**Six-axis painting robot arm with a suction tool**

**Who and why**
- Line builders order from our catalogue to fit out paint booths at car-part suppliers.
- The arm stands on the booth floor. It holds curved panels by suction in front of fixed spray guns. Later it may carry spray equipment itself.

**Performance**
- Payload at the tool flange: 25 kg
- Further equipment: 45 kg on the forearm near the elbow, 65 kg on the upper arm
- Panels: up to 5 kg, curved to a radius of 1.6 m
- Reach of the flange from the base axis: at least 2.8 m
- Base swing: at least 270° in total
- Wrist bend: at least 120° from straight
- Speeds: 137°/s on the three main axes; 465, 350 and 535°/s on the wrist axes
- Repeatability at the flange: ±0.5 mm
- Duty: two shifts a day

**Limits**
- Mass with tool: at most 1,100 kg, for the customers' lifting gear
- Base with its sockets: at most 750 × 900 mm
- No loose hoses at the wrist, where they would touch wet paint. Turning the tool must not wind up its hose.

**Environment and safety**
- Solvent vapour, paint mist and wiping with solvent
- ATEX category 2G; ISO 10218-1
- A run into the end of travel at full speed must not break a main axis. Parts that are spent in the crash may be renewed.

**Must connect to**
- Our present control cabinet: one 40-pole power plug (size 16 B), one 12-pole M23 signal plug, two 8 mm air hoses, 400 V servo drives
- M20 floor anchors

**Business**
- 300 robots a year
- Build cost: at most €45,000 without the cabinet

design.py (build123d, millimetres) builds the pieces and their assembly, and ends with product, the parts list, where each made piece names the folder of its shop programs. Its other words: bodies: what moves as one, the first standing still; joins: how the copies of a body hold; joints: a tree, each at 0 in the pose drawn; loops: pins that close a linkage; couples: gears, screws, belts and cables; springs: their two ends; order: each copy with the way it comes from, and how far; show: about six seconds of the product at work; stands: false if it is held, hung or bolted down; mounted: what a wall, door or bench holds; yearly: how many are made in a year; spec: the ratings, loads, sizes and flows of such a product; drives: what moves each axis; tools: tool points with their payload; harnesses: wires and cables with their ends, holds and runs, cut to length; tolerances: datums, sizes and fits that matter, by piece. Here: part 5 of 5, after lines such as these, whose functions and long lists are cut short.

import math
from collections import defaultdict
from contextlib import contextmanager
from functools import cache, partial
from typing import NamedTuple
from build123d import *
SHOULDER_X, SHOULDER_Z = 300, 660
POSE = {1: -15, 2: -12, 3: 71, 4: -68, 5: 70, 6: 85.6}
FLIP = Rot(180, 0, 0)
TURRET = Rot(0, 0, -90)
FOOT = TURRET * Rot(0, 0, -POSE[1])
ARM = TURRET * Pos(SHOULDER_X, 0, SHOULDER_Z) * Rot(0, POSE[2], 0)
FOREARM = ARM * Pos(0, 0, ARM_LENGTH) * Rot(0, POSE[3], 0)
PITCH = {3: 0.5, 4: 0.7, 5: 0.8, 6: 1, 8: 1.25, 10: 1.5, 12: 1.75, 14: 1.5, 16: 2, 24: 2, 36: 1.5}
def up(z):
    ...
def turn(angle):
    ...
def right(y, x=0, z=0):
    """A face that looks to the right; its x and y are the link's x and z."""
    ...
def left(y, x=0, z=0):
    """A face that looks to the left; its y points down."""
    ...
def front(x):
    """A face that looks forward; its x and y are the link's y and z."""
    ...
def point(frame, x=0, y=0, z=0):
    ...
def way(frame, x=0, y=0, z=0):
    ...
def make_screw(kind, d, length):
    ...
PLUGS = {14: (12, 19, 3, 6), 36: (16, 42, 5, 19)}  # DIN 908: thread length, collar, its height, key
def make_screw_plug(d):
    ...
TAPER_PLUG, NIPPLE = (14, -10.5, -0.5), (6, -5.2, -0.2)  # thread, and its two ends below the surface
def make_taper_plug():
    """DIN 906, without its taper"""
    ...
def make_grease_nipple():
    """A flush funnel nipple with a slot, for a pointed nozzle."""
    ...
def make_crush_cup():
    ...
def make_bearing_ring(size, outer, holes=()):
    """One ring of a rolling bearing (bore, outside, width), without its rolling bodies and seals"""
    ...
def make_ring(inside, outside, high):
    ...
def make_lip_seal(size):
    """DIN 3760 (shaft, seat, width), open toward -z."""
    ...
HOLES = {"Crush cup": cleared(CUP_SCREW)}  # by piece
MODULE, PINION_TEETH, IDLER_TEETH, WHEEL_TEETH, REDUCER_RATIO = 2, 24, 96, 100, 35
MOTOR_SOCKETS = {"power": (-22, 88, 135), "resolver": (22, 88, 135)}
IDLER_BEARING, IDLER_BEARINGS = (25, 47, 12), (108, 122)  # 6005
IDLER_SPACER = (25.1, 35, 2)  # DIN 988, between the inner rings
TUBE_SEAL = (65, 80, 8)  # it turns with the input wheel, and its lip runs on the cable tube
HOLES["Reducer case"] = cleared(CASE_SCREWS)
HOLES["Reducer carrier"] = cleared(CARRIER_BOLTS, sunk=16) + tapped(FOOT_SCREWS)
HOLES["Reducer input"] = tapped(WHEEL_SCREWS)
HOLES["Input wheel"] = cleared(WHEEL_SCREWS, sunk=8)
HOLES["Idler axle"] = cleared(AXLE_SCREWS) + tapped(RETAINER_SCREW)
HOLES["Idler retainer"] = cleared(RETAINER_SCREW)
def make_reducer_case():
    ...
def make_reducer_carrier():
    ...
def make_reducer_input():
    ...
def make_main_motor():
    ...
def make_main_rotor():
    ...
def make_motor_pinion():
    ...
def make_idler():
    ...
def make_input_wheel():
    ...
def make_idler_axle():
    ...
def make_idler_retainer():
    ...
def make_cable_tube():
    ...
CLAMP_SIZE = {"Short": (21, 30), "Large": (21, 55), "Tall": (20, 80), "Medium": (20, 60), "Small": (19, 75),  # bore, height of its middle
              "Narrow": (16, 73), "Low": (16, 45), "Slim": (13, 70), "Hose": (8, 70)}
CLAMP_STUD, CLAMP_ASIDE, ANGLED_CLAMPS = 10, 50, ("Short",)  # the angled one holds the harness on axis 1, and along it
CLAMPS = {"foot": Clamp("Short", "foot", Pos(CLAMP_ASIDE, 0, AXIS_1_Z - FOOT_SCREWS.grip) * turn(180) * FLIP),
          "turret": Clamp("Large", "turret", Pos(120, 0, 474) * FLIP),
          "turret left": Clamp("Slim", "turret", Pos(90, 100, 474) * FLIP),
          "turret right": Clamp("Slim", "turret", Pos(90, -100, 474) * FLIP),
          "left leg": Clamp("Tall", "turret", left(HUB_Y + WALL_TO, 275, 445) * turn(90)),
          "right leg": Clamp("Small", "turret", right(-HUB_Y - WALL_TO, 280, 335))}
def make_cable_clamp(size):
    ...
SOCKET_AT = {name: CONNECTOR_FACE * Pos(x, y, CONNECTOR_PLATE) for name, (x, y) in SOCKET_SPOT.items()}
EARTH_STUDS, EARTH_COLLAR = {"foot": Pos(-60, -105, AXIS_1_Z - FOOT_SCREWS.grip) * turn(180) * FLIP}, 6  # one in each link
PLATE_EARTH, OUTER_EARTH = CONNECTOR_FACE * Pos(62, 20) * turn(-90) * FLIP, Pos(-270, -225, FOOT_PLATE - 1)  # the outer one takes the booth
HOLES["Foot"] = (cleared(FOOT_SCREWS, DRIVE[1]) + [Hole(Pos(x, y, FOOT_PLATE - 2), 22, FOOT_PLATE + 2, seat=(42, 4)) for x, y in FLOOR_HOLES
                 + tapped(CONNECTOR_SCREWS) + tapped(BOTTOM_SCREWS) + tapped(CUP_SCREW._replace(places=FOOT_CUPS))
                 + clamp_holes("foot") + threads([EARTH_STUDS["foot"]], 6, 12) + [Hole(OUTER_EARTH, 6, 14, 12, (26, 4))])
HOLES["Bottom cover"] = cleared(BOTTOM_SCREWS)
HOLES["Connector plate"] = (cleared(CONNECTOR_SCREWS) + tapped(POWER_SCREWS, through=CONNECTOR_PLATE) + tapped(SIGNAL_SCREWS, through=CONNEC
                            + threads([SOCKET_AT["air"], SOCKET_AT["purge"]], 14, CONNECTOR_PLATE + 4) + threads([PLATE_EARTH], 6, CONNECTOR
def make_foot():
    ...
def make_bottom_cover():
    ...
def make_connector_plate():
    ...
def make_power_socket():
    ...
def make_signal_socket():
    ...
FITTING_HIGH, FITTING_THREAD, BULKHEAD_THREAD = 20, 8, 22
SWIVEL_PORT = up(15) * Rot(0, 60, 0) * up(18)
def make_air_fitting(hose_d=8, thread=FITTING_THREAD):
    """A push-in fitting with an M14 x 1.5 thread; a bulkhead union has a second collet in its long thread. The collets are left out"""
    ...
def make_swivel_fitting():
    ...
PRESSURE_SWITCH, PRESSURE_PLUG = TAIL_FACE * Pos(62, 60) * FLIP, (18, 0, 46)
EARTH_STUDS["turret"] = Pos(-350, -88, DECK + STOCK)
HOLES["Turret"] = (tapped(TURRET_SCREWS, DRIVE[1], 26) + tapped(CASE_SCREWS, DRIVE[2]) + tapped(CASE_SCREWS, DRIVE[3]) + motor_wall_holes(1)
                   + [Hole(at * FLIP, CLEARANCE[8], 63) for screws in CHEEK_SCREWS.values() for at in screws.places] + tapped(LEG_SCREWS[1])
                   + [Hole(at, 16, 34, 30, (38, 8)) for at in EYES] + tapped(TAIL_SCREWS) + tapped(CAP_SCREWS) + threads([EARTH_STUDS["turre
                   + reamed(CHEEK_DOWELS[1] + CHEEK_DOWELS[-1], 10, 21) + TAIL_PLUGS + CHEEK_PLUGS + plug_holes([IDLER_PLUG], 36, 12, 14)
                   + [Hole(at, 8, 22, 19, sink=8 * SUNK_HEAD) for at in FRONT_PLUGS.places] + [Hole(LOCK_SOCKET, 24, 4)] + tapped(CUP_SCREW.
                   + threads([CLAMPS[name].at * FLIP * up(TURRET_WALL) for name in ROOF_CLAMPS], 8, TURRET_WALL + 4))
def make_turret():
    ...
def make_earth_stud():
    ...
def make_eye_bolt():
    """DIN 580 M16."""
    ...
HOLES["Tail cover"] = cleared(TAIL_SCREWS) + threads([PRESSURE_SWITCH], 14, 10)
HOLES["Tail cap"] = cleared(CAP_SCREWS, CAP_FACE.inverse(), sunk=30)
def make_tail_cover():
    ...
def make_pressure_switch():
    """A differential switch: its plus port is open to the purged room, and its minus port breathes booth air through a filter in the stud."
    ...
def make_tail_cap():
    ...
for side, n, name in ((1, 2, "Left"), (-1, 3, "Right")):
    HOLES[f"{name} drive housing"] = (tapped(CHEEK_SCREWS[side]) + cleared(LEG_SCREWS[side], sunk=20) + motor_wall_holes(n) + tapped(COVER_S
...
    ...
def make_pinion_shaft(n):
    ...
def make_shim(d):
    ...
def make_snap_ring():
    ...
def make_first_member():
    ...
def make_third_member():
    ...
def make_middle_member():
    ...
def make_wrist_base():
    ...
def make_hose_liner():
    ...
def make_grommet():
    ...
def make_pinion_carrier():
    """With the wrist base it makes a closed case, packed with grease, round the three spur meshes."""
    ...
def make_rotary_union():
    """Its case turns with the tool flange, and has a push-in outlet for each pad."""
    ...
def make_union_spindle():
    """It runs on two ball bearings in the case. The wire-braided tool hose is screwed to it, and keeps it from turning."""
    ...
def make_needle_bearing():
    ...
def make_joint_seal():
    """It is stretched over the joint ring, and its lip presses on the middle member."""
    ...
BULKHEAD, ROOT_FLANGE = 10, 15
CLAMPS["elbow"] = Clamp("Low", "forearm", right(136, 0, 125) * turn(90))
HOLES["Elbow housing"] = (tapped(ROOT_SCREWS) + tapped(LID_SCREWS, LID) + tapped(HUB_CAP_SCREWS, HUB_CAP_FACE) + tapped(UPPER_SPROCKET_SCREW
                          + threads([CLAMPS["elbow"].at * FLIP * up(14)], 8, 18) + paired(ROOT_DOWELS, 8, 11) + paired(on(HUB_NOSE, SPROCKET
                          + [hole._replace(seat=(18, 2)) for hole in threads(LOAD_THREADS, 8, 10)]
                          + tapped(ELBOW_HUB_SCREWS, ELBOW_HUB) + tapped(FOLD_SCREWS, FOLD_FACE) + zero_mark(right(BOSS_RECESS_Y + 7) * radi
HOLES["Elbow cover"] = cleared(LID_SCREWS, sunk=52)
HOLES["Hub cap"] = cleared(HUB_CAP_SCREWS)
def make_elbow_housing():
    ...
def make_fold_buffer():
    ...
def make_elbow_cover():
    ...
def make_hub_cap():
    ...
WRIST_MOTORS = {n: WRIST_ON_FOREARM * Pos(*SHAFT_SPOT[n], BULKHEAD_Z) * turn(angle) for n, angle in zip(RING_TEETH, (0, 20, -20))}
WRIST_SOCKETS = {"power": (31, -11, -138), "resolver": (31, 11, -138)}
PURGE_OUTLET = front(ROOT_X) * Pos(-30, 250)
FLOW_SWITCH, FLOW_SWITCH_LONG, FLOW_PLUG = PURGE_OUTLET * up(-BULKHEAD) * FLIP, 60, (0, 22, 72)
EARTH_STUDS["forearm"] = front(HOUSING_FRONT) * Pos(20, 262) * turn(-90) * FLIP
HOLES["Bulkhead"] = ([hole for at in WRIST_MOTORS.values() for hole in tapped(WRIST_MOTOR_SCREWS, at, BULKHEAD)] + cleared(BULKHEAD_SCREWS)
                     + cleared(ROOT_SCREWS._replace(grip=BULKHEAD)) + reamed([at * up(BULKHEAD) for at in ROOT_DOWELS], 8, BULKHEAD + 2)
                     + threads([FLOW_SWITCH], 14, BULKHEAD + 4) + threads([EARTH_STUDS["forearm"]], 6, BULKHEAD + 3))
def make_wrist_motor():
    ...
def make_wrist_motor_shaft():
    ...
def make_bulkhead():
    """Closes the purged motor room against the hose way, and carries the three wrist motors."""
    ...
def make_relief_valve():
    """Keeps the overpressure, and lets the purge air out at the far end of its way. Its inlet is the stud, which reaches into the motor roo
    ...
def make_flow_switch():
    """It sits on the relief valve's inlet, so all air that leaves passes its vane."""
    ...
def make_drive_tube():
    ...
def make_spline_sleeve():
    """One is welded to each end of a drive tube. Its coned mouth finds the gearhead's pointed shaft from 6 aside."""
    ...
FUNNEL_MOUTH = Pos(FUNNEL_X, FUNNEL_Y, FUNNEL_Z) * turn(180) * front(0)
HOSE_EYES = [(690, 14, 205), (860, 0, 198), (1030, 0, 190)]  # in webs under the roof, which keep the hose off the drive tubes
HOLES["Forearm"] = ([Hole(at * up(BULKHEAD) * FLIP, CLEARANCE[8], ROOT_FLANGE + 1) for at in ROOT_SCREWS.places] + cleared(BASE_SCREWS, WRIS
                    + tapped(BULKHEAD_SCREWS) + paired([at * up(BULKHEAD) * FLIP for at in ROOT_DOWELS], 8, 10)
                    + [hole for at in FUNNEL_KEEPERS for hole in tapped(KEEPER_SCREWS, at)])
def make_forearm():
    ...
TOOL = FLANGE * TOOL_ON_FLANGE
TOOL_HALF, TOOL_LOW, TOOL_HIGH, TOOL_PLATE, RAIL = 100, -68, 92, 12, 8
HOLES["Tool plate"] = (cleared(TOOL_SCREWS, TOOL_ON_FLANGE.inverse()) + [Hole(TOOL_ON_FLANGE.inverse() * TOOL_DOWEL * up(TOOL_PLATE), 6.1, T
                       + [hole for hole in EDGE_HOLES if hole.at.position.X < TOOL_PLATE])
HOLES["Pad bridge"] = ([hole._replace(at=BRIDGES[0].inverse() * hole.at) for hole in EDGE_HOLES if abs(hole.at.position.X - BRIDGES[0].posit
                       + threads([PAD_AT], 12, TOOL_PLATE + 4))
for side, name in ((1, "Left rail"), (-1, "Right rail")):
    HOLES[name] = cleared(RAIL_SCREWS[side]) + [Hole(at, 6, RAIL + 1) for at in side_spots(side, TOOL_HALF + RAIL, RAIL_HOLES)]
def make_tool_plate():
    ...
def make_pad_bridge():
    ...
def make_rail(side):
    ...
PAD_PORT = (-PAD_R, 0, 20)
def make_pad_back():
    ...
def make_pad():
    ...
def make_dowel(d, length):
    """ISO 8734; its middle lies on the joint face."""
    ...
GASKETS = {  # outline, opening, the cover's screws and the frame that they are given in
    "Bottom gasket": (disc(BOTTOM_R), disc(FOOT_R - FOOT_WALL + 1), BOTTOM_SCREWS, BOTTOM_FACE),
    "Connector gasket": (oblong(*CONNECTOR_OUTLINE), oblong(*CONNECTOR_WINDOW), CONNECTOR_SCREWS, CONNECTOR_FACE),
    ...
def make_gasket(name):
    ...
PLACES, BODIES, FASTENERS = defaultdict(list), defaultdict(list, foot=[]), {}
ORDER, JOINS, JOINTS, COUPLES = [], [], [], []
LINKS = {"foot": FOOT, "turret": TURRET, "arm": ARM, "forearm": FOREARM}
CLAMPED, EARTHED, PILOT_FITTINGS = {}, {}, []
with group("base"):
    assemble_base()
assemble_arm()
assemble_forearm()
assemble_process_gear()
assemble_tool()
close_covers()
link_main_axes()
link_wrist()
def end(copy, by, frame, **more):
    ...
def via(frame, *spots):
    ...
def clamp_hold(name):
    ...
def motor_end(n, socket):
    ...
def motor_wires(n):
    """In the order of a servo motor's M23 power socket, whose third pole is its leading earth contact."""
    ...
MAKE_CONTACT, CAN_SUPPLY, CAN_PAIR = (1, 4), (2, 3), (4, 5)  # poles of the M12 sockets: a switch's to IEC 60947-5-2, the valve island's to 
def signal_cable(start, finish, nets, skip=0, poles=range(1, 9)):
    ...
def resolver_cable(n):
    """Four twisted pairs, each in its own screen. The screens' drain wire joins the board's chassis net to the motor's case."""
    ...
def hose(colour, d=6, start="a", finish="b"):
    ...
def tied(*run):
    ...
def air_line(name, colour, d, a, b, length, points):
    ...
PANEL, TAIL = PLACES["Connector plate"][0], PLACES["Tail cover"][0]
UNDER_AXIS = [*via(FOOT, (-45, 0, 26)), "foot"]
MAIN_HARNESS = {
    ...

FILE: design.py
    "ends": {"power": end("Power socket-1", "heavy-duty 40", PANEL * SOCKET_AT["power"] * up(-14) * FLIP, drawn="Power socket-1", amps=16, mm2=4, after="Power socket-1"),
             "signal": end("Signal socket-1", "M23 12", PANEL * SOCKET_AT["signal"] * up(-12) * FLIP, drawn="Signal socket-1", after="Signal socket-1"),
             "air": end("Bulkhead union-1", "fitting", PANEL * SOCKET_AT["air"] * up(-BULKHEAD_THREAD) * FLIP, after="Tail cap-1"),
             "earths": {"by": "splice", "body": "foot", "at": point(FOOT, -190, -50, 55), "along": way(FOOT, x=1)},
             "plate earth": end(EARTHED["plate"], "ring M6", PANEL * PLATE_EARTH * up(EARTH_COLLAR) * front(0) * turn(90), after=EARTHED["plate"]),
             "flow": end("Flow switch-1", "M12 4", FOREARM * FLOW_SWITCH * Pos(*FLOW_PLUG)),
             "pilot": end("Pilot valve box-1", "fitting", ARM * PILOT_INLET * FLIP),
             "valves": end("Pilot valve box-1", "M12 5", ARM * PILOT_SOCKET * FLIP),
             **{f"{link} earth": end(EARTHED[link], "ring M6", LINKS[link] * at * up(EARTH_COLLAR) * front(0) * turn(90)) for link, at in EARTH_STUDS.items()},
             "purge": end("Pressure switch-1", "M12 4", TAIL * PRESSURE_SWITCH * Pos(*PRESSURE_PLUG), after="@tail cover"),
             **{f"{socket} {n}": motor_end(n, socket) for n in POSE for socket in MOTOR_SOCKETS},
             **{f"J{n}": {"board": "Measuring board-1", "ref": f"J{n}", "keyed": "numbered sleeves"} for n in range(1, 8)}},
    "holds": {name: clamp_hold(name) for name in CLAMPS if name != "tool hose"},
    "runs": [tied("power", 370, *UNDER_AXIS), tied("signal", 365, *UNDER_AXIS), ["air", 355, *UNDER_AXIS], tied("earths", 235, *UNDER_AXIS),
             ["plate earth", 155, "earths"],
             {"via": ["foot", 850, *via(TURRET, (0, 0, 300), (-25, 45, 385), (-85, 65, 420), (-150, 0, 425), (-85, -60, 425), (0, -50, 422), (60, -12, 419)), "turret"], "cover": "sleeve"},
             *[tied("turret", 540, *via(TURRET, (190, side * 5, 420), (235, side * 60, 415), (185, side * 112, 410)), name) for side, name in ((1, "turret left"), (-1, "turret right"))],
             tied("turret left", 460, *via(TURRET, (-100, 100, 330), (-240, 105, 295)), "power 1"),
             ["turret left", 400, *via(TURRET, (-100, 90, 350), (-205, 88, 325)), "resolver 1"],
             ["turret right", 460, *via(TURRET, (-120, -95, 330), (-260, -90, 305)), "turret earth"],
             ["foot earth", 325, *via(FOOT, (-135, -90, 65), (-120, -20, 35)), *UNDER_AXIS],
             ["arm head", 350, *via(ARM * BOX, (10, -60, 635), (-70, 0, 640), (-100, 100, 633)), "arm earth"],
             ["elbow", 470, *via(FOREARM, (60, 40, 225), (170, 10, 245), (270, 15, 205)), "forearm earth"],
             ["elbow", 290, *via(FOREARM, (50, 30, 215)), "flow"],
             ["turret right", 410, *via(TURRET, (-140, -85, 440)), "purge"],
             *[tied(name, length, *via(TURRET, (5, side * 180, 445), (0, side * 265, 458)), f"{socket} {n}")
               for side, n, name, lengths in ((1, 2, "turret left", (305, 335)), (-1, 3, "turret right", (320, 345))) for socket, length in zip(MOTOR_SOCKETS, lengths)],
             tied("turret", 465, *via(TURRET, (215, -70, 370), (225, -186, 335), (222, -275, 335)), "right leg"),
             *[["right leg", length, f"J{n}"] for n, length in enumerate((140, 130, 130, 135, 150, 165, 110), 1)],
             tied("turret", 520, *via(TURRET, (215, 70, 370), (225, 186, 332), (230, 275, 332)), "left leg"),
             {"via": ["left leg", 945, *via(TURRET, (290, 352, 580), (SHOULDER_X, 270, SHOULDER_Z), (SHOULDER_X, 50, SHOULDER_Z - 12)),
                      *via(ARM, (0, -21, 70), (5, -26, 170), (5, -36, 260)), "arm foot"], "cover": "sleeve"},
             tied("arm foot", 430, "arm head"),
             ["arm head", 360, *via(ARM * BOX, (10, -60, 680), (-38, 0, 728), (-50, 70, 728)), "pilot"],
             ["arm head", 275, *via(ARM * BOX, (10, -60, 650), (-35, 0, 678), (-38, 60, 678)), "valves"],
             tied("arm head", 254, "arm neck"),
             {"via": ["arm neck", 415, *via(ARM, (0, -106, 1150), (0, -55, 1210), (0, 35, 1205)), "elbow"], "cover": "sleeve"},
             *[tied("elbow", length, *via(FOREARM, (50, 40, 225), (125, WRIST_MOTORS[n].position.Y * 0.8, 245)), f"{socket} {n}")
               for n, lengths in ((4, (335, 335)), (5, (335, 350)), (6, (305, 290))) for socket, length in zip(WRIST_SOCKETS, lengths)]],
    "wires": [["PE", "power.PE", "earths.1", "4 mm2 green-yellow PTFE flex"],
              *[["PE", "earths.1", f"{link} earth.1", "2.5 mm2 green-yellow PTFE flex"] for link in EARTHED],
              *[wire for n in POSE for wire in motor_wires(n)]],
    "cables": [*[resolver_cable(n) for n in POSE],
               signal_cable("signal", "J7", ["+24V", "GND"]), signal_cable("signal", "J7", ["BUS_A", "BUS_B"], 2, (3, 4)),
               signal_cable("signal", "purge", ["PURGE1", "PURGE2"], 4, MAKE_CONTACT), signal_cable("signal", "flow", ["FLOW1", "FLOW2"], 10, MAKE_CONTACT),
               signal_cable("signal", "valves", ["VALVE_24V", "VALVE_0V"], 6, CAN_SUPPLY), signal_cable("signal", "valves", ["CAN_H", "CAN_L"], 8, CAN_PAIR),
               hose("blue", 8, "air", "pilot")]}

PILOT, VALVE, UPPER_HATCH = ARM * PILOT_AT, ARM * VALVE_AT, PLACES["Upper hatch"][0] * up(HATCH_THICK)
HATCH_ENDS = [end(f"Swivel fitting-{k}", "fitting", at * SWIVEL_PORT) for k, at in enumerate(PLACES["Swivel fitting"], 1)]
PILOT_ENDS = [end(copy, "fitting", PILOT * at * up(FITTING_HIGH)) for copy, at in zip(PILOT_FITTINGS, PILOT_PORTS)]
REGULATOR_ENDS = [end(f"Regulator-{k}", "fitting", PILOT * at * left(REGULATOR_PORT[1], 0, REGULATOR_PORT[2])) for k, at in enumerate(REGULATORS, 1)]
# The two loops close four ports of the purged arm, which only an atomiser's equipment would use.
AIR_LINES = [air_line("Outer purge loop", "green", 8, HATCH_ENDS[0], HATCH_ENDS[3], 235, via(UPPER_HATCH, (-85, -50, 72), (-65, -112, 66))),
             air_line("Inner purge loop", "green", 8, HATCH_ENDS[1], HATCH_ENDS[2], 63, []),
             air_line("First pilot line", "blue", 6, PILOT_ENDS[1], REGULATOR_ENDS[1], 520, via(PILOT, (30, 230, 70), (-20, 300, 100), (-65, 200, 118))),
             air_line("Second pilot line", "yellow", 6, PILOT_ENDS[2], REGULATOR_ENDS[0], 260, via(PILOT, (5, 190, 85))),
             air_line("Ejector pilot line", "blue", 6, PILOT_ENDS[3], end("Valve block-1", "fitting", VALVE * VALVE_PILOTS[1]), 300, via(PILOT, (-15, 230, 30))),
             air_line("Blow-off pilot line", "green", 6, PILOT_ENDS[4], end("Valve block-1", "fitting", VALVE * VALVE_PILOTS[0]), 390, via(PILOT, (-95, 220, 45), (-80, 350, 35))),
             air_line("Valve air", "green", 8, PILOT_ENDS[0], end("Valve block-1", "fitting", VALVE * right(-122, 0, VALVE_PORT[2])), 185, [])]

TOOL_HOSE = {
    "name": "Tool hose",
    "after": "Valve block-1",
    "ends": {"a": end("Valve block-1", "fitting", VALVE * left(VALVE_PORT[1], 0, VALVE_PORT[2])),
             "b": end("Union spindle-1", "fitting", FLANGE * UNION_FACE * up(UNION_INLET) * FLIP, after="Union spindle-1")},
    "holds": {"clamp": clamp_hold("tool hose"),
              **{name: {"by": "Hose liner-1", "at": point(WRIST, z=z), "along": way(WRIST, z=1)} for name, z in (("mouth", HOSE_LINER_BACK + 10), ("liner", HOSE_LINER_NOSE - 16))},
              "block": {"by": "Conduit block-1", "at": point(ARM * CONDUIT_FOOT, z=CONDUIT_BLOCK_HIGH / 2), "along": way(ARM * CONDUIT_FOOT, z=1)},
              "funnel": {"by": "Forearm-1", "at": point(FOREARM * FUNNEL_MOUTH, z=-8), "along": way(FOREARM, x=1)},
              **{f"eye {k}": {"by": "Forearm-1", "at": point(FOREARM, *eye), "along": way(FOREARM, x=1)} for k, eye in enumerate(HOSE_EYES, 1)}},
    "runs": [["a", 300, *via(ARM * BOX, (50, 205, 140)), "clamp", 390, *via(ARM * BOX, (-200, 235, 490)), "block"],
             {"via": ["block", 1050, *via(ARM, (-215, 255, 1098), (-132, 245, 1200), (60, 225, 1220)), "funnel"], "cover": "conduit 47"},
             {"via": ["funnel", 356, "eye 1", 172, "eye 2", 171, "eye 3"], "cover": "conduit 17"},
             {"via": ["eye 3", 246, "mouth", 85, "liner", 227, *via(MIDDLE, (-20, 0, 0)), "b"], "cover": "conduit 10"}],
    "cables": [{**hose("white", 8), "kind": "white wire-braided PTFE hose 8x5"}]}


def pad_tube(k, length):
    outlet = end("Rotary union-1", "fitting", FLANGE * UNION_FACE * Pos(*UNION_PORTS[k], UNION_OUTLET))
    pad = end(f"Pad back-{k + 1}", "fitting", PLACES["Pad back"][k] * Pos(*PAD_PORT) * turn(180) * front(0))
    return air_line(f"Pad tube {k + 1}", "white", PAD_TUBE, outlet, pad, length, via(TOOL, *[(250, 34 - 8 * k, 10), (455, 28, 9)][:k]))


# ---------------------------------------------------------------- The robot
def copies(name, piece):
    return [at * piece for at in PLACES[name]]


def screw_copies(name):
    screws = FASTENERS[name]
    return copies(name, make_screw(screws.kind, screws.d, screws.length))


if __name__ == "__main__":
    assembly = Compound(children=[
        *copies("Turret", make_turret()),  # Turret
        *copies("Large cable clamp", make_cable_clamp("Large")),  # Large cable clamp
        *copies("Low cable clamp", make_cable_clamp("Low")),  # Low cable clamp
        *copies("Short cable clamp", make_cable_clamp("Short")),  # Short cable clamp
        *copies("Medium cable clamp", make_cable_clamp("Medium")),  # Medium cable clamp
        *copies("Small cable clamp", make_cable_clamp("Small")),  # Small cable clamp
        *copies("Narrow cable clamp", make_cable_clamp("Narrow")),  # Narrow cable clamp
        *copies("Slim cable clamp", make_cable_clamp("Slim")),  # Slim cable clamp
        *copies("Hose cable clamp", make_cable_clamp("Hose")),  # Hose cable clamp
        *copies("Idler", make_idler()),  # Idler
        *copies("Idler bearing outer ring", make_bearing_ring(IDLER_BEARING, True)),  # Idler bearing outer ring
        *copies("Idler bearing inner ring", make_bearing_ring(IDLER_BEARING, False)),  # Idler bearing inner ring
        *copies("Idler spacer", make_ring(*IDLER_SPACER)),  # Idler spacer
        *copies("Idler axle", make_idler_axle()),  # Idler axle
        *copies("Idler retainer", make_idler_retainer()),  # Idler retainer
        *copies("Cable tube", make_cable_tube()),  # Cable tube
        *copies("Reducer case", make_reducer_case()),  # Reducer case
        *copies("Reducer carrier", make_reducer_carrier()),  # Reducer carrier
        *copies("Reducer input", make_reducer_input()),  # Reducer input
        *copies("Input wheel", make_input_wheel()),  # Input wheel
        *copies("Tube seal", make_lip_seal(TUBE_SEAL)),  # Tube seal
        *copies("Screw plug M14", make_screw_plug(14)),  # Screw plug M14
        *copies("Screw plug M36", make_screw_plug(36)),  # Screw plug M36
        *copies("Taper plug M14", make_taper_plug()),  # Taper plug M14
        *copies("Foot", make_foot()),  # Foot
        *copies("Crush cup", make_crush_cup()),  # Crush cup
        *copies("Earth stud", make_earth_stud()),  # Earth stud
        *copies("Main motor", make_main_motor()),  # Main motor
        *copies("Main motor rotor", make_main_rotor()),  # Main motor rotor
        *copies("Motor pinion", make_motor_pinion()),  # Motor pinion
        *copies("Eye bolt", make_eye_bolt()),  # Eye bolt
        *copies("Arm", make_arm()),  # Arm
        *copies("Drum seal", make_lip_seal(DRUM_SEAL)),  # Drum seal
        *copies("Shoulder hub", make_shoulder_hub()),  # Shoulder hub
        *copies("Anchor ring", make_anchor_ring()),  # Anchor ring
        *copies("Dowel 10x35", make_dowel(10, 35)),  # Dowel 10x35
        *copies("Elbow buffer", make_elbow_buffer()),  # Elbow buffer
        *copies("Can foot", make_can_foot()),  # Can foot
        *copies("Rod bush", make_rod_bush()),  # Rod bush
        *copies("Spring can", make_spring_can()),  # Spring can
        *copies("Can liner", make_can_liner()),  # Can liner
        *copies("Spring guide", make_spring_guide()),  # Spring guide
        *copies("Grease nipple", make_grease_nipple()),  # Grease nipple
        *copies("Balancer spring", make_balancer_spring("Balancer spring")),  # Balancer spring
        *copies("Inner balancer spring", make_balancer_spring("Inner balancer spring")),  # Inner balancer spring
        *copies("Pull rod", make_pull_rod()),  # Pull rod
        *copies("Piston", make_piston()),  # Piston
        *copies("Can head", make_can_head()),  # Can head
        *copies("Rod end", make_rod_end()),  # Rod end
        *copies("Rod end ball", make_rod_end_ball()),  # Rod end ball
        *copies("Pivot bush", make_pivot_bush()),  # Pivot bush
        *copies("Washer M16", make_ring(*WASHER)),  # Washer M16
        *copies("Nut M8", make_nut()),  # Nut M8

        *copies("Stop block", make_stop_block()),  # Stop block
        *copies("Fold buffer", make_fold_buffer()),  # Fold buffer
        *copies("Balancer bracket", make_balancer_bracket()),  # Balancer bracket
        *copies("Chain hub", make_chain_hub()),  # Chain hub
        *copies("Root bearing outer ring", make_bearing_ring(ROOT_BEARING, True)),  # Root bearing outer ring
        *copies("Root bearing inner ring", make_bearing_ring(ROOT_BEARING, False)),  # Root bearing inner ring
        *copies("Root bearing clamp", make_root_bearing_clamp()),  # Root bearing clamp
        *copies("Sprocket", make_sprocket()),  # Sprocket
        *copies("Left drive housing", make_drive_housing(1)),  # Left drive housing
        *copies("Tall cable clamp", make_cable_clamp("Tall")),  # Tall cable clamp
        *copies("Right drive housing", make_drive_housing(-1)),  # Right drive housing
        *copies("Measuring board", make_measuring_board()),  # Measuring board
        *copies("Elbow bearing outer ring", make_elbow_bearing_ring(True)),  # Elbow bearing outer ring
        *copies("Elbow bearing inner ring", make_elbow_bearing_ring(False)),  # Elbow bearing inner ring
        *copies("Elbow housing", make_elbow_housing()),  # Elbow housing
        *copies("Bulkhead", make_bulkhead()),  # Bulkhead
        *copies("Relief valve", make_relief_valve()),  # Relief valve
        *copies("Flow switch", make_flow_switch()),  # Flow switch
        *copies("Dowel 8x28", make_dowel(8, 28)),  # Dowel 8x28
        *copies("Wrist motor", make_wrist_motor()),  # Wrist motor
        *copies("Wrist motor shaft", make_wrist_motor_shaft()),  # Wrist motor shaft
        *copies("Forearm", make_forearm()),  # Forearm
        *copies("Wrist base", make_wrist_base()),  # Wrist base
        *copies("Slim bearing outer ring", make_bearing_ring(SLIM_BEARING, True)),  # Slim bearing outer ring
        *copies("Slim bearing inner ring", make_bearing_ring(SLIM_BEARING, False)),  # Slim bearing inner ring
        *copies("Base bearing clamp", make_base_bearing_clamp()),  # Base bearing clamp
        *copies("First member", make_first_member()),  # First member
        *copies("Sleeve bearing outer ring", make_bearing_ring(SLEEVE_BEARING, True)),  # Sleeve bearing outer ring
        *copies("Sleeve bearing inner ring", make_bearing_ring(SLEEVE_BEARING, False)),  # Sleeve bearing inner ring
        *copies("Ring gear 4", make_ring_gear(4)),  # Ring gear 4
        *copies("Middle sleeve", make_middle_sleeve()),  # Middle sleeve
        *copies("Core bearing outer ring", make_bearing_ring(CORE_BEARING, True)),  # Core bearing outer ring
        *copies("Core bearing inner ring", make_bearing_ring(CORE_BEARING, False)),  # Core bearing inner ring
        *copies("Ring gear 5", make_ring_gear(5)),  # Ring gear 5
        *copies("Inner sleeve", make_inner_sleeve()),  # Inner sleeve
        *copies("Ring gear 6", make_ring_gear(6)),  # Ring gear 6
        *copies("Dowel 3x16", make_dowel(3, 16)),  # Dowel 3x16
        *copies("Pinion carrier", make_pinion_carrier()),  # Pinion carrier
        *copies("Needle bearing", make_needle_bearing()),  # Needle bearing
        *copies("Thrust washer", make_ring(*THRUST_WASHER)),  # Thrust washer
        *copies("Hose liner", make_hose_liner()),  # Hose liner
        *copies("Pinion shaft 4", make_pinion_shaft(4)),  # Pinion shaft 4
        *copies("Pinion shaft 5", make_pinion_shaft(5)),  # Pinion shaft 5
        *copies("Pinion shaft 6", make_pinion_shaft(6)),  # Pinion shaft 6
        *copies("Shim 50", make_shim(50)),  # Shim 50
        *copies("Shim 80", make_shim(80)),  # Shim 80
        *copies("Shim 120", make_shim(120)),  # Shim 120
        *copies("Shim 170", make_shim(170)),  # Shim 170
        *copies("Snap ring", make_snap_ring()),  # Snap ring
        *copies("Rotary union", make_rotary_union()),  # Rotary union
        *copies("Drive tube", make_drive_tube()),  # Drive tube
        *copies("Spline sleeve", make_spline_sleeve()),  # Spline sleeve
        *copies("Middle member", make_middle_member()),  # Middle member
        *copies("Grommet", make_grommet()),  # Grommet
        *copies("Transfer ring", make_transfer_ring()),  # Transfer ring
        *copies("Joint ring", make_joint_ring()),  # Joint ring
        *copies("Joint seal", make_joint_seal()),  # Joint seal
        *copies("Main bearing outer ring", make_bearing_ring(MAIN_BEARING, True)),  # Main bearing outer ring
        *copies("Main bearing inner ring", make_bearing_ring(MAIN_BEARING, False)),  # Main bearing inner ring
        *copies("Crown ring", make_crown_ring()),  # Crown ring
        *copies("Clamp ring", make_clamp_ring()),  # Clamp ring
        *copies("Third member", make_third_member()),  # Third member
        *copies("Flange bearing outer ring", make_bearing_ring(FLANGE_BEARING, True)),  # Flange bearing outer ring
        *copies("Flange bearing inner ring", make_bearing_ring(FLANGE_BEARING, False)),  # Flange bearing inner ring
        *copies("Flange bearing clamp", make_flange_bearing_clamp()),  # Flange bearing clamp
        *copies("Output gear", make_output_gear()),  # Output gear
        *copies("Tool flange", make_tool_flange()),  # Tool flange
        *copies("Elbow chain", make_elbow_chain()),  # Elbow chain
        *copies("Elbow liner", make_elbow_liner()),  # Elbow liner
        *copies("Process box", make_process_box()),  # Process box
        *copies("Conduit block", make_conduit_block()),  # Conduit block
        *copies("Conduit keeper", make_conduit_keeper()),  # Conduit keeper
        *copies("Pilot valve box", make_pilot_valve_box()),  # Pilot valve box
        *copies("Regulator", make_regulator()),  # Regulator
        *copies("Air fitting", make_air_fitting()),  # Air fitting
        *copies("Small air fitting", make_air_fitting(6)),  # Small air fitting
        *copies("Bulkhead union", make_air_fitting(thread=BULKHEAD_THREAD)),  # Bulkhead union
        *copies("Valve block", make_valve_block()),  # Valve block
        *copies("Union spindle", make_union_spindle()),  # Union spindle
        *copies("Dowel 6x20", make_dowel(6, 20)),  # Dowel 6x20
        *copies("Dowel 6x20 coiled", make_dowel(6, 20)),  # Dowel 6x20 coiled
        *copies("Tool plate", make_tool_plate()),  # Tool plate
        *copies("Left rail", make_rail(1)),  # Left rail
        *copies("Pad bridge", make_pad_bridge()),  # Pad bridge
        *copies("Right rail", make_rail(-1)),  # Right rail
        *copies("Guard post", make_guard_post()),  # Guard post
        *copies("Harness guard", make_harness_guard()),  # Harness guard
        *copies("Pad back", make_pad_back()),  # Pad back
        *copies("Pad", make_pad()),  # Pad
        *copies("Connector gasket", make_gasket("Connector gasket")),  # Connector gasket
        *copies("Connector plate", make_connector_plate()),  # Connector plate
        *copies("Power socket", make_power_socket()),  # Power socket
        *copies("Signal socket", make_signal_socket()),  # Signal socket
        *copies("Tail cover gasket", make_gasket("Tail cover gasket")),  # Tail cover gasket
        *copies("Tail cover", make_tail_cover()),  # Tail cover
        *copies("Pressure switch", make_pressure_switch()),  # Pressure switch
        *copies("Tail cap gasket", make_gasket("Tail cap gasket")),  # Tail cap gasket
        *copies("Tail cap", make_tail_cap()),  # Tail cap
        *copies("Drive cover gasket", make_gasket("Drive cover gasket")),  # Drive cover gasket
        *copies("Drive cover", make_drive_cover()),  # Drive cover
        *copies("Hood gasket", make_gasket("Hood gasket")),  # Hood gasket
        *copies("Motor hood", make_motor_hood()),  # Motor hood
        *copies("Hatch gasket", make_gasket("Hatch gasket")),  # Hatch gasket
        *copies("Upper hatch", make_hatch("Upper hatch")),  # Upper hatch
        *copies("Lower hatch", make_hatch("Lower hatch")),  # Lower hatch
        *copies("Swivel fitting", make_swivel_fitting()),  # Swivel fitting
        *copies("Front gasket", make_gasket("Front gasket")),  # Front gasket
        *copies("Front cover", make_front_cover()),  # Front cover
        *copies("Rear gasket", make_gasket("Rear gasket")),  # Rear gasket
        *copies("Rear cover", make_rear_cover()),  # Rear cover
        *copies("Elbow disc gasket", make_gasket("Elbow disc gasket")),  # Elbow disc gasket
        *copies("Elbow disc", make_elbow_disc()),  # Elbow disc
        *copies("Elbow cover gasket", make_gasket("Elbow cover gasket")),  # Elbow cover gasket
        *copies("Elbow cover", make_elbow_cover()),  # Elbow cover
        *copies("Hub cap gasket", make_gasket("Hub cap gasket")),  # Hub cap gasket
        *copies("Hub cap", make_hub_cap()),  # Hub cap
        *copies("Bottom gasket", make_gasket("Bottom gasket")),  # Bottom gasket
        *copies("Bottom cover", make_bottom_cover()),  # Bottom cover
        *screw_copies("Cap screw M3x8"),  # Cap screw M3x8
        *screw_copies("Cap screw M3x12"),  # Cap screw M3x12
        *screw_copies("Cap screw M3x14"),  # Cap screw M3x14
        *screw_copies("Cap screw M4x12"),  # Cap screw M4x12
        *screw_copies("Cap screw M4x20"),  # Cap screw M4x20
        *screw_copies("Cap screw M4x25"),  # Cap screw M4x25
        *screw_copies("Cap screw M5x10"),  # Cap screw M5x10
        *screw_copies("Cap screw M5x16"),  # Cap screw M5x16
        *screw_copies("Cap screw M5x65"),  # Cap screw M5x65
        *screw_copies("Cap screw M6x12"),  # Cap screw M6x12
        *screw_copies("Cap screw M6x16"),  # Cap screw M6x16
        *screw_copies("Cap screw M6x20"),  # Cap screw M6x20
        *screw_copies("Cap screw M6x25"),  # Cap screw M6x25
        *screw_copies("Cap screw M8x25"),  # Cap screw M8x25
        *screw_copies("Cap screw M8x30"),  # Cap screw M8x30
        *screw_copies("Cap screw M8x35"),  # Cap screw M8x35
        *screw_copies("Cap screw M8x40"),  # Cap screw M8x40
        *screw_copies("Cap screw M8x45"),  # Cap screw M8x45
        *screw_copies("Cap screw M8x80"),  # Cap screw M8x80
        *screw_copies("Cap screw M8x110"),  # Cap screw M8x110
        *screw_copies("Cap screw M10x25"),  # Cap screw M10x25
        *screw_copies("Cap screw M10x40"),  # Cap screw M10x40
        *screw_copies("Cap screw M12x45"),  # Cap screw M12x45
        *screw_copies("Cap screw M12x100"),  # Cap screw M12x100
        *screw_copies("Cap screw M16x40"),  # Cap screw M16x40
        *screw_copies("Cap screw M16x55"),  # Cap screw M16x55
        *screw_copies("Countersunk screw M4x12"),  # Countersunk screw M4x12
        *screw_copies("Countersunk screw M4x16"),  # Countersunk screw M4x16
        *screw_copies("Countersunk screw M5x16"),  # Countersunk screw M5x16
        *screw_copies("Countersunk screw M5x20"),  # Countersunk screw M5x20
        *screw_copies("Countersunk screw M6x16"),  # Countersunk screw M6x16
        *screw_copies("Countersunk screw M8x12"),  # Countersunk screw M8x12
        *screw_copies("Countersunk screw M8x16"),  # Countersunk screw M8x16
        *screw_copies("Hexagon bolt M8x12"),  # Hexagon bolt M8x12
        *screw_copies("Hexagon bolt M8x16"),  # Hexagon bolt M8x16
        *screw_copies("Hexagon bolt M8x20"),  # Hexagon bolt M8x20
    ])

ORANGE, BLACK, GRAPHITE, GREY_GREEN = "#f0661e paint", "#18181a paint", "#2c2b2a paint", "#7d8c86 paint"
IRON, CAST_ALLOY, ALLOY, MILD, C45, GEAR_STEEL = "ductile iron", "aluminium A356", "aluminium 6061-T6", "mild steel S235", "steel C45", "alloy steel 42CrMo4"
CASE_STEEL = "case-hardening steel 16MnCr5"
# Aluminium castings are solution treated and aged to T6, and iron ones stress relieved, before they are machined.
MADE = [(IRON, BLACK, ["Foot"]),
        (IRON, ORANGE, ["Turret"]),
        (CAST_ALLOY, ORANGE, ["Left drive housing", "Right drive housing", "Drive cover", "Motor hood", "Tail cap", "Elbow housing", "Elbow cover", "Forearm"]),
        (CAST_ALLOY, BLACK, ["Arm"]),
        (CAST_ALLOY, GRAPHITE, ["First member", "Middle member", "Third member"]),
        (ALLOY, ORANGE, ["Tail cover", "Hub cap", "Bulkhead"]),
        (ALLOY, BLACK, ["Bottom cover", "Connector plate", "Upper hatch", "Lower hatch", "Front cover", "Rear cover", "Elbow disc", "Conduit block"]),
        (ALLOY, GRAPHITE, ["Wrist base"]),
        (ALLOY, "aluminium", ["Pinion carrier", "Harness guard"]),
        ("aluminium 7075-T6", BLACK, ["Balancer bracket"]),
        (ALLOY, GREY_GREEN, ["Tool plate", "Left rail", "Right rail", "Pad bridge"]),
        ("steel DC01", BLACK, ["Process box", "Conduit keeper"]),
        (MILD, "steel", ["Spring can", "Drive tube"]),
        (MILD, BLACK, ["Crush cup"]),
        (C45, "steel", ["Idler axle", "Shoulder hub", "Chain hub", "Anchor ring", "Sprocket", "Can head", "Can foot", "Pull rod", "Piston",
                        "Clamp ring", "Base bearing clamp", "Flange bearing clamp", "Cable tube", "Idler retainer", "Stop block"]),
        (C45, "blackened steel", ["Root bearing clamp"]),
        (GEAR_STEEL, "steel", ["Motor pinion", "Idler", "Input wheel", "Pivot bush", "Spline sleeve"]),
        (CASE_STEEL, "steel", ["Crown ring", "Transfer ring", "Middle sleeve", "Inner sleeve", "Output gear", *[f"{gear} {n}" for gear in ("Ring gear", "Pinion shaft") for n in RING_TEETH]]),
        (CASE_STEEL, "blackened steel", ["Joint ring"]),
        (GEAR_STEEL, "blackened steel", ["Tool flange"]),
        ("phosphor bronze", "bronze", ["Rod bush"]),
        ("spring steel", "blackened steel", list(SPRINGS)),
        ("phenolic laminate", "#7a4a26 plastic", ["Can liner", "Spring guide"]),
        ("PA6", "black plastic", ["Elbow liner"]),
        ("acetal (POM)", "white plastic", ["Hose liner"]),
        ("rubber FKM", "black rubber", list(GASKETS)),
        ("FR4", "green plastic", ["Measuring board"])]
STANDARD = {"Cap screw": "ISO4762", "Countersunk screw": "ISO10642", "Hexagon bolt": "ISO4017"}
BEARINGS = {"Idler bearing": ("deep groove ball bearing 6005-2RS 25x47x12", 48, 32),
            "Root bearing": ("slim crossed roller bearing 200x226x13, sealed", 380, 340),
            "Elbow bearing": ("crossed roller bearing 115x240x28 with mounting holes, preloaded and sealed, C0 135 kN", 4050, 2750),
            "Main bearing": ("slim crossed roller bearing 160x176x8, sealed", 125, 115),
            "Slim bearing": ("slim crossed roller bearing 120x136x8, sealed", 95, 85),
            "Flange bearing": ("slim crossed roller bearing 80x96x8, sealed", 60, 50),
            "Sleeve bearing": ("thin section ball bearing 61816-2RS 80x100x10", 85, 65),
            "Core bearing": ("thin section ball bearing 61810-2RS 50x65x7", 30, 22)}
REDUCER = "hollow cycloidal reducer 35:1, 1960 N m, with main bearings and lip seals"
MAIN_MOTOR = "AC servo motor 4 kW, 12.7 N m, 400 V, 7.5 A, 130 flange, with shaft seal, resolver, PTC and 24 V brake"
WRIST_MOTOR = "AC servo motor 750 W, 2.4 N m, 400 V, 2 A, frame 70, with resolver, PTC, 24 V brake and splined planetary gearhead 10:1, 27 N m rated and 43 peak, 3 arcmin"
ROTARY_UNION = "flanged rotary union for air and vacuum, on ball bearings, with three push-in outlets for tube 5"
ROD_END, SUCTION_PAD = "maintenance-free rod end ISO 12240-4 series E, sealed, with a PTFE fabric liner, bore 25, M24x2 male", "suction pad 122 with 13 holes of 14 in a face of closed-cell foam, a flow valve behind each hole, M12 stud"


def bought(name, material, finish, grams, screw_threads=()):
    return {"bought": name, "material": material, "finish": finish, "grams": grams, **({"threads": screw_threads} if screw_threads else {})}


def stud(d, z0, z1=0):
    return [{"male": True, "d": d, "pitch": PITCH[d], "from": [0, 0, z1], "to": [0, 0, z0]}]


def sockets(piece):
    return [{"male": False, "d": h.d, "pitch": PITCH[h.d], "from": point(h.at), "to": point(h.at, z=-h.thread)} for h in HOLES[piece] if h.thread]


PIECES = {
    **{name: {"folder": name.lower().replace(" ", "_"), "material": material, "finish": finish} for material, finish, names in MADE for name in names},
    **{name: {"bought": f"{STANDARD[s.kind]} M{s.d}x{s.length}"} for name, s in FASTENERS.items()},
    **{f"{name} {side} ring": bought(kind, "bearing steel 100Cr6", "steel", g) for name, (kind, *grams) in BEARINGS.items() for side, g in zip(("outer", "inner"), grams)},
    "Reducer case": bought(REDUCER, "steel", "blackened steel", 15000),
    "Reducer carrier": bought(REDUCER, "steel", "blackened steel", 27000, sockets("Reducer carrier")),
    "Reducer input": bought(REDUCER, "steel", "steel", 2400, sockets("Reducer input")),
    "Main motor": bought(MAIN_MOTOR, "steel", "black paint", 10000),
    "Main motor rotor": bought(MAIN_MOTOR, "steel", "steel", 3500),
    "Wrist motor": bought(WRIST_MOTOR, "steel", "black paint", 4900),
    "Wrist motor shaft": bought(WRIST_MOTOR, "steel", "steel", 440),
    "Needle bearing": bought("sealed drawn cup needle roller bearing HK2020-2RS 20x26x20", "bearing steel 100Cr6", "steel", 24),
    "Thrust washer": bought("bronze thrust washer 20x30x1.5 with a PTFE face", "phosphor bronze", "bronze", 5),
    "Grommet": bought("open rubber grommet, bore 44, for a hole of 52 in a wall of 6", "rubber NBR", "black rubber", 13),
    "Joint seal": bought("axial lip seal for a seat of 188", "rubber FKM", "black rubber", 10),
    "Drum seal": bought("radial shaft seal DIN 3760 260x300x20", "rubber FKM", "black rubber", 420),
    "Tube seal": bought("radial shaft seal DIN 3760 65x80x8", "rubber FKM", "black rubber", 20),
    "Idler spacer": bought("support washer DIN 988 25x35x2", "spring steel", "steel", 7),
    "Washer M16": {"bought": "ISO7089 M16"},
    "Nut M8": {"bought": "ISO4032 M8"},
    **{f"Screw plug M{d}": bought(f"screw plug DIN 908 M{d}x1.5 with its sealing ring", "steel", "zinc steel", g, stud(d, -PLUGS[d][0])) for d, g in ((14, 18), (36, 160))},
    **{f"Shim {d}": bought(f"precision shim ring {d}x{outside}, from 0.3 to 0.7 thick, chosen in pairs of 1", "spring steel", "steel", round(d / 28)) for d, outside in SHIMS.items()},
    "Snap ring": bought("flat wire snap ring for a shaft of 120, 2 thick", "spring steel", "blackened steel", 28),
    "Guard post": bought("hexagon spacer M6 x 24, male and female", "steel", "zinc steel", 22, stud(6, -GUARD_STUD) + sockets("Guard post")),
    **{f"Dowel {size}": bought(f"dowel pin ISO 8734 {size}", "steel", "steel", g) for size, g in {"6x20": 4, "8x28": 11, "10x35": 21}.items()},
    "Dowel 3x16": bought("heavy coiled spring dowel pin ISO 8748 3x16", "spring steel", "steel", 1),  # it takes up what hardening moves the ring gears' holes
    "Dowel 6x20 coiled": bought("heavy coiled spring dowel pin ISO 8748 6x20", "spring steel", "steel", 3),  # likewise at the output gear, whose journal centres the flange
    "Elbow chain": bought("roller chain ISO 606 100-2, fatigue limit 51 kN, two lengths with tension rods and turnbuckles", "steel", "blackened steel", 15500),
    "Rod end": bought(ROD_END, "steel", "zinc steel", 500, stud(ROD_THREAD, ROD_END_REACH, 41)),
    "Rod end ball": bought(ROD_END, "bearing steel 100Cr6", "steel", 62),
    "Eye bolt": bought("eye bolt DIN580 M16, 700 kg", "steel", "blackened steel", 280, stud(16, -27)),
    "Earth stud": bought("earth stud M6 with collar, nut and toothed washers", "brass", "brass", 14, stud(6, -10)),
    "Taper plug M14": bought("taper screw plug DIN 906 M14x1.5, with thread sealant", "steel", "zinc steel", 10, stud(*TAPER_PLUG)),
    "Grease nipple": bought("flush funnel grease nipple M6 with ball valve and slot", "steel", "blackened steel", 1, stud(*NIPPLE)),
    "Fold buffer": bought("polyurethane buffer 112x32x16 on a steel strip for two M6", "TPU", "#f0661e plastic", 190),
    "Elbow buffer": bought("polyurethane buffer 44x46x30 with M10 stud", "TPU", "#a3201f plastic", 85, stud(10, -18)),
    **{f"{size} cable clamp": bought(f"{'angled ' * (size in ANGLED_CLAMPS)}rubber-lined cable clamp {d} on an M8 standoff of {high}", "steel", "zinc steel",
                                     30 + d + 2 * high * (size in ANGLED_CLAMPS), stud(8, -CLAMP_STUD)) for size, (d, high) in CLAMP_SIZE.items()},
    "Power socket": bought("heavy-duty bulkhead socket size 16 B with its gasket, 40 poles, 500 V 16 A", "aluminium", "grey paint", 240),
    "Signal socket": bought("M23 flange socket with its gasket, 12 poles, 60 V", "brass", "nickel", 60),
    "Air fitting": bought("push-in fitting M14x1.5 for hose 8", "brass", "nickel", 22, stud(14, -FITTING_THREAD)),
    "Small air fitting": bought("push-in fitting M14x1.5 for hose 6", "brass", "nickel", 20, stud(14, -FITTING_THREAD)),
    "Bulkhead union": bought("push-in bulkhead union M14x1.5 for hose 8 at both ends", "brass", "nickel", 36, stud(14, -BULKHEAD_THREAD)),
    "Swivel fitting": bought("angled push-in swivel fitting M14x1.5", "brass", "nickel", 30, stud(14, -FITTING_THREAD)),
    "Rotary union": bought(ROTARY_UNION, "aluminium", "aluminium", 110),
    "Union spindle": bought(ROTARY_UNION, "stainless steel 304", "steel", 90),
    "Pressure switch": bought("differential pressure switch, makes at 1 mbar, 24 V, filtered minus port M14x1.5, M12 plug", "aluminium", "aluminium", 130, stud(14, -FITTING_THREAD)),
    "Relief valve": bought("purge relief valve, opens at 3 mbar, M14x1.5", "brass", "nickel", 55, stud(14, -2 * BULKHEAD)),

    "Flow switch": bought("vane flow switch for air, makes at 60 l/min, 24 V, M14x1.5, M12 plug", "aluminium", "aluminium", 150,
                          [{**stud(14, BULKHEAD + 2)[0], "male": False}]),
    "Pilot valve box": bought("pneumatic pilot valve island, 24 V 2 W, CAN, in a cast box", "aluminium", "aluminium", 4200, sockets("Pilot valve box")),
    "Regulator": bought("pilot-operated air regulator, 10 bar, for a manifold, with O-rings", "aluminium", "#3f9c8c paint", 650),
    "Valve block": bought("valve block with vacuum ejector and flow meter", "stainless steel 304", "#35302b paint", 2400),
    "Pad back": bought(SUCTION_PAD, "PA6", "#e3c235 plastic", 150, stud(12, -TOOL_PLATE)),
    "Pad": bought(SUCTION_PAD, "foam", "#f1ecdf plastic", 34),
}
MAIN_TORQUE, WRIST_TORQUE, GEARHEAD_RATIO = 12.7, 2.4, 10
MAIN_RATIO = REDUCER_RATIO * WHEEL_TEETH / PINION_TEETH
WRIST_RATIO = {n: GEARHEAD_RATIO * teeth / WRIST_PINION for n, teeth in RING_TEETH.items()}
# With the arm level, weight and payload ask 2050 N m of axis 2, and the two arm loads 1130 more; the chain takes the forearm's own 1070 to drive 3.
# The balancer leaves drive 2 with 1150 at most forward, and 1200 backward. 25 kg is the flange's rating; on the pads, 550 from the wrist's middle, the wrist holds a panel of 10 kg.
# Rated torque (motor x ratio x efficiency), peak in times of that, speed. The current of drive 3 is limited to three quarters of the chain's fatigue limit.
# That of drives 4 to 6 is limited to the gearheads' 43 N m: 1320 MPa on the flanks of the case-hardened spur gears, which bear 1470, and 460 at their roots.
WRIST_PEAK = 1.8
RATINGS = {1: (MAIN_TORQUE * MAIN_RATIO * 0.8, 3, 137), 2: (MAIN_TORQUE * MAIN_RATIO * 0.8, 3, 137), 3: (MAIN_TORQUE * MAIN_RATIO * 0.78, 2.2, 137),
           4: (WRIST_TORQUE * WRIST_RATIO[4] * 0.88, WRIST_PEAK, 465), 5: (WRIST_TORQUE * WRIST_RATIO[5] * CROWN_5_TEETH.teeth / SLEEVE_5_TEETH.teeth * 0.8, WRIST_PEAK, 350),
           6: (WRIST_TORQUE * WRIST_RATIO[6] * 0.75, WRIST_PEAK, 535)}
TURNS_WITH = {3: "axis 2", 5: "axis 4", 6: "axis 4"}

product = {
    "name": "Six-axis painting robot with slim forearm and hollow wrist",
    "yearly": 300,
    "pieces": PIECES,
    "bodies": dict(BODIES),
    "joins": JOINS,
    "joints": JOINTS,
    "couples": COUPLES,
    "loops": [{"between": ["rod", "turret"], "at": point(ROD), "axis": way(ROD, y=1)}],
    "springs": [{"copy": f"{name}-1", "from": ["can", point(CAN, z=CAN_BOTTOM)], "to": ["rod", point(ROD, z=spring[-1])]} for name, spring in SPRINGS.items()],
    "drives": [{"joint": f"axis {n}", "by": [f"Main motor-{n}", f"Main motor rotor-{n}"] if n < 4 else [f"Wrist motor-{n - 3}", f"Wrist motor shaft-{n - 3}"],
                "rated": round(rated), "peak": round(rated * peak), "speed": speed, "brake": True, **({"with": TURNS_WITH[n]} if n in TURNS_WITH else {})}
               for n, (rated, peak, speed) in RATINGS.items()],
    "tools": [{"on": "Tool flange-1", "at": point(TOOL), "payload_kg": 25}],
    # The cabinet holds the drives, their fuses, the brake outputs, the purge valve and the two-channel stop circuit; its cables end at the foot's connector plate.
    # Motors 1 to 3: 400 V, 7.5 A (23 A peak), each from its own drive, on single wires of 1.5 from the power socket; the earthed castings screen them.
    # Motors 4 to 6: 400 V, 2 A (limited to 3.6 A), each from its own drive, on single wires of 0.5 from the power socket.
    # Brakes: 24 V, 0.8 A and 0.4 A, from the cabinet's brake outputs, on two wires to each motor.
    # Measuring board: 24 V, 0.1 A, and RS-485 from the signal socket; it excites and reads each resolver, and reads that motor's PTC, over four screened pairs.
    # The resolver cables' screens end on pole 9 at both ends; those of the other pairs in the metal shells of the signal socket and of their M12 plugs.
    # Purge: the pressure switch in the turret and the flow switch at the outlet each have a pair of their own, one in each channel of the stop circuit.
    # Pilot valves: 24 V, 0.1 A, and CAN on two pairs from the signal socket.
    # Axis 1 twists 850 of sleeved, untied harness, up the axis and round a free loop in the turret, by 176 degrees a metre each way; its air hose bears 225.
    # The power socket's leading PE contact goes to a splice, and from there one wire to each stud: connector plate, foot, turret, arm and forearm.
    # Purge air enters the foot, passes the hoods and the hollow joints, and leaves by the flow switch and the relief valve in the bulkhead.
    # Working air goes to the pilot valves and on to the ejector, whose vacuum reaches the pads by the tool hose and the rotary union.
    "harnesses": [MAIN_HARNESS, *AIR_LINES, TOOL_HOSE, *[pad_tube(k, length) for k, length in enumerate((200, 350, 484))]],
    "tolerances": {"together": [["Turret", "Anchor ring"], ["Stop block", "Anchor ring"], ["Arm", "Shoulder hub"], ["Sprocket", "Elbow housing"],
                                ["Bulkhead", "Elbow housing"], ["Bulkhead", "Forearm"], ["Wrist base", "Pinion carrier"]]},
    "order": ORDER,
    "show": [{"move": {"axis 2": 25, "axis 3": -55, "axis 4": 68, "axis 5": -70, "axis 6": -87}, "seconds": 1.5},
             {"move": {"axis 1": 60, "axis 2": 45, "axis 3": -75, "axis 4": 20, "axis 5": -20, "axis 6": -30}, "seconds": 1.2},
             {"move": {"axis 1": -50, "axis 2": 45, "axis 3": -75, "axis 4": 116, "axis 5": -120, "axis 6": -144}, "seconds": 1.6},
             {"move": {"axis 1": 40, "axis 2": 20, "axis 3": -90, "axis 4": 20, "axis 5": -20, "axis 6": -30}, "seconds": 1.4},
             {"move": {f"axis {n}": 0 for n in POSE}, "seconds": 1.5}],
    "stands": False,
    "mounted": ["Foot-1"],
    "spec": {"grams": 975000,
             "loads": [{"on": "Tool flange-1", "newtons": 250, "way": [0, 0, -1], "at": point(TOOL)},
                       {"on": "Forearm-1", "newtons": 450, "way": [0, 0, -1], "at": point(FOREARM * FUNNEL_MOUTH)},
                       {"on": "Arm-1", "newtons": 650, "way": [0, 0, -1], "at": point(PILOT)}],
             "flows": [{"of": "air", "bar": 0.01, "in": point(PANEL * SOCKET_AT["purge"], z=FITTING_HIGH - 2), "out": point(FOREARM * PURGE_OUTLET, z=26), "bore": 5}]},
}
